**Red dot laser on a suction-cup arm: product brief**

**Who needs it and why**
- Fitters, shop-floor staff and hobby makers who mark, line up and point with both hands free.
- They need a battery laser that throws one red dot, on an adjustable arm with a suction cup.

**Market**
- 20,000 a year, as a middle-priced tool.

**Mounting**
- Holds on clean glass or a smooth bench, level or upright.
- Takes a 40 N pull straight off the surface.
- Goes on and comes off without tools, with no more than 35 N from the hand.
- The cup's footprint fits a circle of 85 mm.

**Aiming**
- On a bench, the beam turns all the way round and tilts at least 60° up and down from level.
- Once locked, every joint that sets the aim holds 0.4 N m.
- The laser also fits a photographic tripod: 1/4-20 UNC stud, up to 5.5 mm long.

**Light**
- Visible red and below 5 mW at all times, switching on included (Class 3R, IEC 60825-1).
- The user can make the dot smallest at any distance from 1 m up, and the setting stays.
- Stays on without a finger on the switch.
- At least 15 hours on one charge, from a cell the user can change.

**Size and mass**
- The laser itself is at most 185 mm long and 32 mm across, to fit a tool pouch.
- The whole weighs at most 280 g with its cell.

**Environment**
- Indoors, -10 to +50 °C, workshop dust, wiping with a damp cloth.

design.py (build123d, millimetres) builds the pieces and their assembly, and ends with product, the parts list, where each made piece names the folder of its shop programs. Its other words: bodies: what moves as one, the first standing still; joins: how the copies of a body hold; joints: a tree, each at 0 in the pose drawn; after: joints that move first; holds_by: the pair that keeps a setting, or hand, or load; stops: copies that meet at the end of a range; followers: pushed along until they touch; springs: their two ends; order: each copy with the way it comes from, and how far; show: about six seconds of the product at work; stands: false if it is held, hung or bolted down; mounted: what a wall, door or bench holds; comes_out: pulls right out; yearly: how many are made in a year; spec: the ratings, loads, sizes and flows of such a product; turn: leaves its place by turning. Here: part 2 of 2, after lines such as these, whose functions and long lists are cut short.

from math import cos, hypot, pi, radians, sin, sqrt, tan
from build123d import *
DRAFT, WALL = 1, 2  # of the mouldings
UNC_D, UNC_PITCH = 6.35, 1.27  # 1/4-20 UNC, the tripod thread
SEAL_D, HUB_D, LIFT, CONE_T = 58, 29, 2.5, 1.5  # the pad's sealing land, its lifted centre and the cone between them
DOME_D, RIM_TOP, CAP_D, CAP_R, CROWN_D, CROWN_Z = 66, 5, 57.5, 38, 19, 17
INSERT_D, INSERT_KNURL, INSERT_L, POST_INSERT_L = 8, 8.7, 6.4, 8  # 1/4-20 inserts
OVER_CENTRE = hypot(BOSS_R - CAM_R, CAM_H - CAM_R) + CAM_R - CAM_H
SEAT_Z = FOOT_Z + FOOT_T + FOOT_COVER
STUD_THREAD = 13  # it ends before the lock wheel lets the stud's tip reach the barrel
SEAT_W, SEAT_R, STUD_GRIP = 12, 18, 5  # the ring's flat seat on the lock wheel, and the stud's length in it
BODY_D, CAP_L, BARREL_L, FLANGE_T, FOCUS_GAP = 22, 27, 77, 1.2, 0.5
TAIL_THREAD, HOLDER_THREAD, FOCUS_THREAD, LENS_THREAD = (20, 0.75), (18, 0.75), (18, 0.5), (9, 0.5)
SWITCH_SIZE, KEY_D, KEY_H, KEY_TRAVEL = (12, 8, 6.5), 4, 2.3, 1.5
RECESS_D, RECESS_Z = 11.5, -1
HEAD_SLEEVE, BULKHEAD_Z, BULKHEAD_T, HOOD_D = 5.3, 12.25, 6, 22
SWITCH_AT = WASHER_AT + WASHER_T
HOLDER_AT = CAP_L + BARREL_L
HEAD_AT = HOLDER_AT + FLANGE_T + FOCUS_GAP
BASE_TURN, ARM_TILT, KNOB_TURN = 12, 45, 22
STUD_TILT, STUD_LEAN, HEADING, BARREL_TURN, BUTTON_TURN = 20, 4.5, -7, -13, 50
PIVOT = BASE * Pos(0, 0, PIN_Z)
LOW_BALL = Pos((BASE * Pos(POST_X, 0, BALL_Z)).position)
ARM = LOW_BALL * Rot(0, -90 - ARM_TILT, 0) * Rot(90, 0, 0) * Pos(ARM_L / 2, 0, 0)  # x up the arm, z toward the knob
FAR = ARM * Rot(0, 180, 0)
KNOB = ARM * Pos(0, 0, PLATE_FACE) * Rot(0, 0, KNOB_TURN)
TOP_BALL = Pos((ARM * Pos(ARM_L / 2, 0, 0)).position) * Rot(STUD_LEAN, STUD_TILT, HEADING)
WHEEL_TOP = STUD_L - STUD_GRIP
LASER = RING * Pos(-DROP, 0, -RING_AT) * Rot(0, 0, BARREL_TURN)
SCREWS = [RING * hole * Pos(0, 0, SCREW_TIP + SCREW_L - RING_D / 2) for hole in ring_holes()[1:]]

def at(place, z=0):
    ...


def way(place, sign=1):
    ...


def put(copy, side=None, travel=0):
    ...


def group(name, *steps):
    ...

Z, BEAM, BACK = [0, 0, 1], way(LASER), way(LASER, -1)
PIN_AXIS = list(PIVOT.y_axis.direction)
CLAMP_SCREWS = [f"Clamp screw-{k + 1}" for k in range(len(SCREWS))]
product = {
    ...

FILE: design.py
    "joins": [
        ["Pad-1", "Plunger-1", "overmould"], ["Collar-1", "Nut insert-1", "overmould"], ["Lock wheel-1", "Nut insert-2", "overmould"],
        ["Wing knob-1", "Knob insert-1", "overmould"], ["Cross pin-1", "Lever-1", "press"], ["Plus pin-1", "Diode holder-1", "press"],
        ["Post insert-1", "Dome-1", "press"],  # set hot, so that the plastic flows into its knurl
        ["Driver board-1", "Laser diode-1", "solder"], ["Cell spring-2", "Driver board-1", "solder"],
        ["Cell spring-1", "Tail board-1", "solder"], ["Switch body-1", "Tail board-1", "solder"],
        ["Plus pin-1", "Driver board-1", "solder"],  # the plus link; the thin pin keeps the iron's heat from holder and diode
        ["Driver board-1", "Diode holder-1", "glue"],  # cold epoxy round both corners in the well
        ["Lens-1", "Lens carrier-1", "glue"], ["Arm bolt-1", "Far plate-1", "glue"],
        ["Lens carrier-1", "Head-1", "glue"], ["Diode holder-1", "Barrel-1", "glue"],  # thread locker
        ["Ball stud-1", "Post insert-1", "glue"],  # epoxy, which doesn't crack ABS; the collar, at the end of the thread, drives the stud in
    ],
    "joints": [
        {"name": "suction", "type": "slide", "on": "pad", "moves": "dome", "at": at(PIVOT), "axis": Z, "range": [-OVER_CENTRE, LIFT]},
        {"name": "lever", "type": "hinge", "on": "pad", "moves": "lever", "at": at(PIVOT), "axis": PIN_AXIS, "holds_by": ["Lever-1", "Dome-1"],
         "range": [0, 90]},
        {"name": "knob", "type": "screw", "on": "arm", "moves": "knob", "at": at(KNOB), "axis": way(KNOB), "pitch": 0.7, "range": [0, 7 * 360],
         "comes_out": True},
        # With the other ball set straight, the lower neck swings to a rib, about 110 degrees to either side; over the lever the arm has 80.
        # The lock wheel's rim keeps the upper stud to about 95
        {"name": "arm", "type": "ball", "on": "dome", "moves": "arm", "at": at(LOW_BALL), "axis": Z, "holds_by": ["Near plate-1", "Ball stud-1"],
         "range": {"tilt": [-35, 154], "lean": [-7, 7], "turn": [-180, 180]}, "after": {"knob": 180, "aim.lean": ARM_TILT + STUD_TILT}},
        {"name": "aim", "type": "ball", "on": "arm", "moves": "stud", "at": at(TOP_BALL), "axis": way(TOP_BALL),
         "holds_by": ["Near plate-1", "Ball stud-2"], "range": {"tilt": [-3, 11], "lean": [-30, 160], "turn": [-180, 180]},
         "after": {"knob": 180, "arm.tilt": ARM_TILT}},
        {"name": "wheel", "type": "screw", "on": "stud", "moves": "wheel", "at": at(TOP_BALL, WHEEL_TOP), "axis": way(TOP_BALL), "pitch": UNC_PITCH,
         "range": [-360 * (STUD_THREAD - STUD_GRIP - INSERT_L) / UNC_PITCH, 0]},  # down to the end of the thread
        {"name": "heading", "type": "screw", "on": "stud", "moves": "laser", "at": at(TOP_BALL, WHEEL_TOP), "axis": way(TOP_BALL), "pitch": UNC_PITCH,
         "range": [0, 6 * 360], "comes_out": True, "after": {"wheel": -180}, "holds_by": ["Nut insert-2", "Clamp ring-1"]},
        {"name": "cap", "type": "screw", "on": "laser", "moves": "tail", "at": at(LASER, CAP_L), "axis": BACK, "pitch": TAIL_THREAD[1],
         "range": [0, 14 * 360], "comes_out": True},
        {"name": "focus", "type": "screw", "on": "laser", "moves": "head", "at": at(LASER, HEAD_AT), "axis": BEAM, "pitch": FOCUS_THREAD[1],
         "range": [-360 * FOCUS_GAP / FOCUS_THREAD[1], 13 * 360], "comes_out": True, "holds_by": ["O-ring-2", "Head-1"]},
        {"name": "button", "type": "slide", "on": "tail", "moves": "key", "at": at(LASER, SWITCH_AT), "axis": BEAM, "range": [0, KEY_TRAVEL]},
    ],
    "followers": [{"joint": "suction", "between": ["Dome-1", "Lever-1"], "toward": 1}],
    "stops": [
        {"joint": "lever", "at": 0, "between": ["Lever-1", "Dome-1"]},
        {"joint": "wheel", "at": 0, "between": ["Nut insert-2", "Clamp ring-1"]},
        {"joint": "cap", "at": 0, "between": ["Tail cap-1", "Barrel-1"]},
        {"joint": "focus", "at": -360 * FOCUS_GAP / FOCUS_THREAD[1], "between": ["Head-1", "Diode holder-1"]},
    ],
    "springs": [
        {"copy": "Return spring-1", "from": ["pad", [0, 0, SEAT_Z]], "to": ["dome", [0, 0, CROWN_Z - WALL]]},
        {"copy": "Focus spring-1", "from": ["laser", at(LASER, HOLDER_AT + RECESS_Z)], "to": ["head", at(LASER, HEAD_AT + BULKHEAD_Z)]},
    ],
    "order": [  # pad, collar, lock wheel and knob are moulded round their inserts, not pushed on
        put("Plunger-1"), put("Pad-1", [0, 0, -1], 10), put("Return spring-1", Z, 30),
        group("dome", put("Dome-1"), put("Post insert-1", Z, 10)), put("@dome", Z, 35),
        put("Lever-1", Z, 20), put("Cross pin-1", PIN_AXIS, 20),
        group("collar", put("Nut insert-1"), put("Collar-1", Z, 10)),
        group("lower stud", put("Ball stud-1"), put("@collar", [0, 0, -1], 20)), put("@lower stud", Z, 15),
        group("far plate", put("Far plate-1"), put("Arm bolt-1", way(FAR), 20)), put("@far plate", way(FAR), 25),
        group("wheel", put("Nut insert-2"), put("Lock wheel-1", way(TOP_BALL), 10)),
        group("upper stud", put("Ball stud-2"), put("@wheel", way(TOP_BALL), 20)),
        put("@upper stud", way(ARM), 25), put("Near plate-1", way(ARM), 20),
        group("knob", put("Knob insert-1"), put("Wing knob-1", way(ARM), 10)), put("@knob", way(ARM), 10),
        put("Clamp ring-1", way(TOP_BALL), 10),
        group("driver", put("Driver board-1"), put("Cell spring-2", BACK, 10)),
        group("module", put("Diode holder-1"), put("Plus pin-1", BACK, 10), put("Laser diode-1", BACK, 20), put("Diode ring-1", BACK, 15),
              put("@driver", BACK, 15), put("O-ring-2", BEAM, 15)),
        group("carrier", put("Lens carrier-1"), put("Lens-1", BACK, 10)),
        group("head", put("Head-1"), put("@carrier", BEAM, 60)),
        group("switch", put("Tail board-1"), {"put": ["Switch body-1", "Switch key-1"], "from": BACK, "travel": 10}, put("Cell spring-1", BEAM, 10)),
        group("tail", put("Tail cap-1"), put("Boot-1", BEAM, 30), put("Switch washer-1", BEAM, 30), put("@switch", BEAM, 30),
              put("Retaining ring-1", BEAM, 20)),
        group("laser", put("Barrel-1"), put("O-ring-1", BACK, 15), put("@module", BEAM, 50), put("Focus spring-1", BEAM, 15), put("@head", BEAM, 20),
              put("Cell-1", BACK, 50), put("@tail", BACK, 15)),
        put("@laser", BEAM, 100),
        *[put(name, way(place), 10) for name, place in zip(CLAMP_SCREWS, SCREWS)],
    ],
    "show": [
        {"move": {"lever": 90}, "seconds": 0.7}, {"move": {"lever": 0}, "seconds": 0.7},
        {"move": {"button": KEY_TRAVEL}, "seconds": 0.3}, {"light": True, "move": {"button": 0}, "seconds": 0.3},
        {"move": {"knob": 180}, "seconds": 0.5}, {"move": {"arm.tilt": 35, "aim.turn": 50, "aim.lean": 25}, "seconds": 1.2},
        {"move": {"arm.tilt": 0, "aim.turn": 0, "aim.lean": 0}, "seconds": 1.2}, {"move": {"knob": 0}, "seconds": 0.5},
        {"move": {"focus": 360}, "seconds": 1},
    ],
    "stands": False,
    "mounted": ["Pad-1"],
    "spec": {
        "volts": 3.7, "watts": 0.11, "run_hours": 15,
        "mates": [["Clamp ring-1", "1/4-20"], ["Ball stud-2", "1/4-20"]],
        "work": [{"drive": "lever", "by": "finger", "out": "suction", "travel": LIFT, "newtons": 110}],
        "loads": [{"on": "Dome-1", "newtons": 40, "way": Z}, {"joint": "aim", "newton_metres": 0.4}, {"joint": "arm", "newton_metres": 0.4},
                  {"joint": "knob", "newton_metres": 0.8}, {"joint": "lever", "newtons": 100}],
    },
}
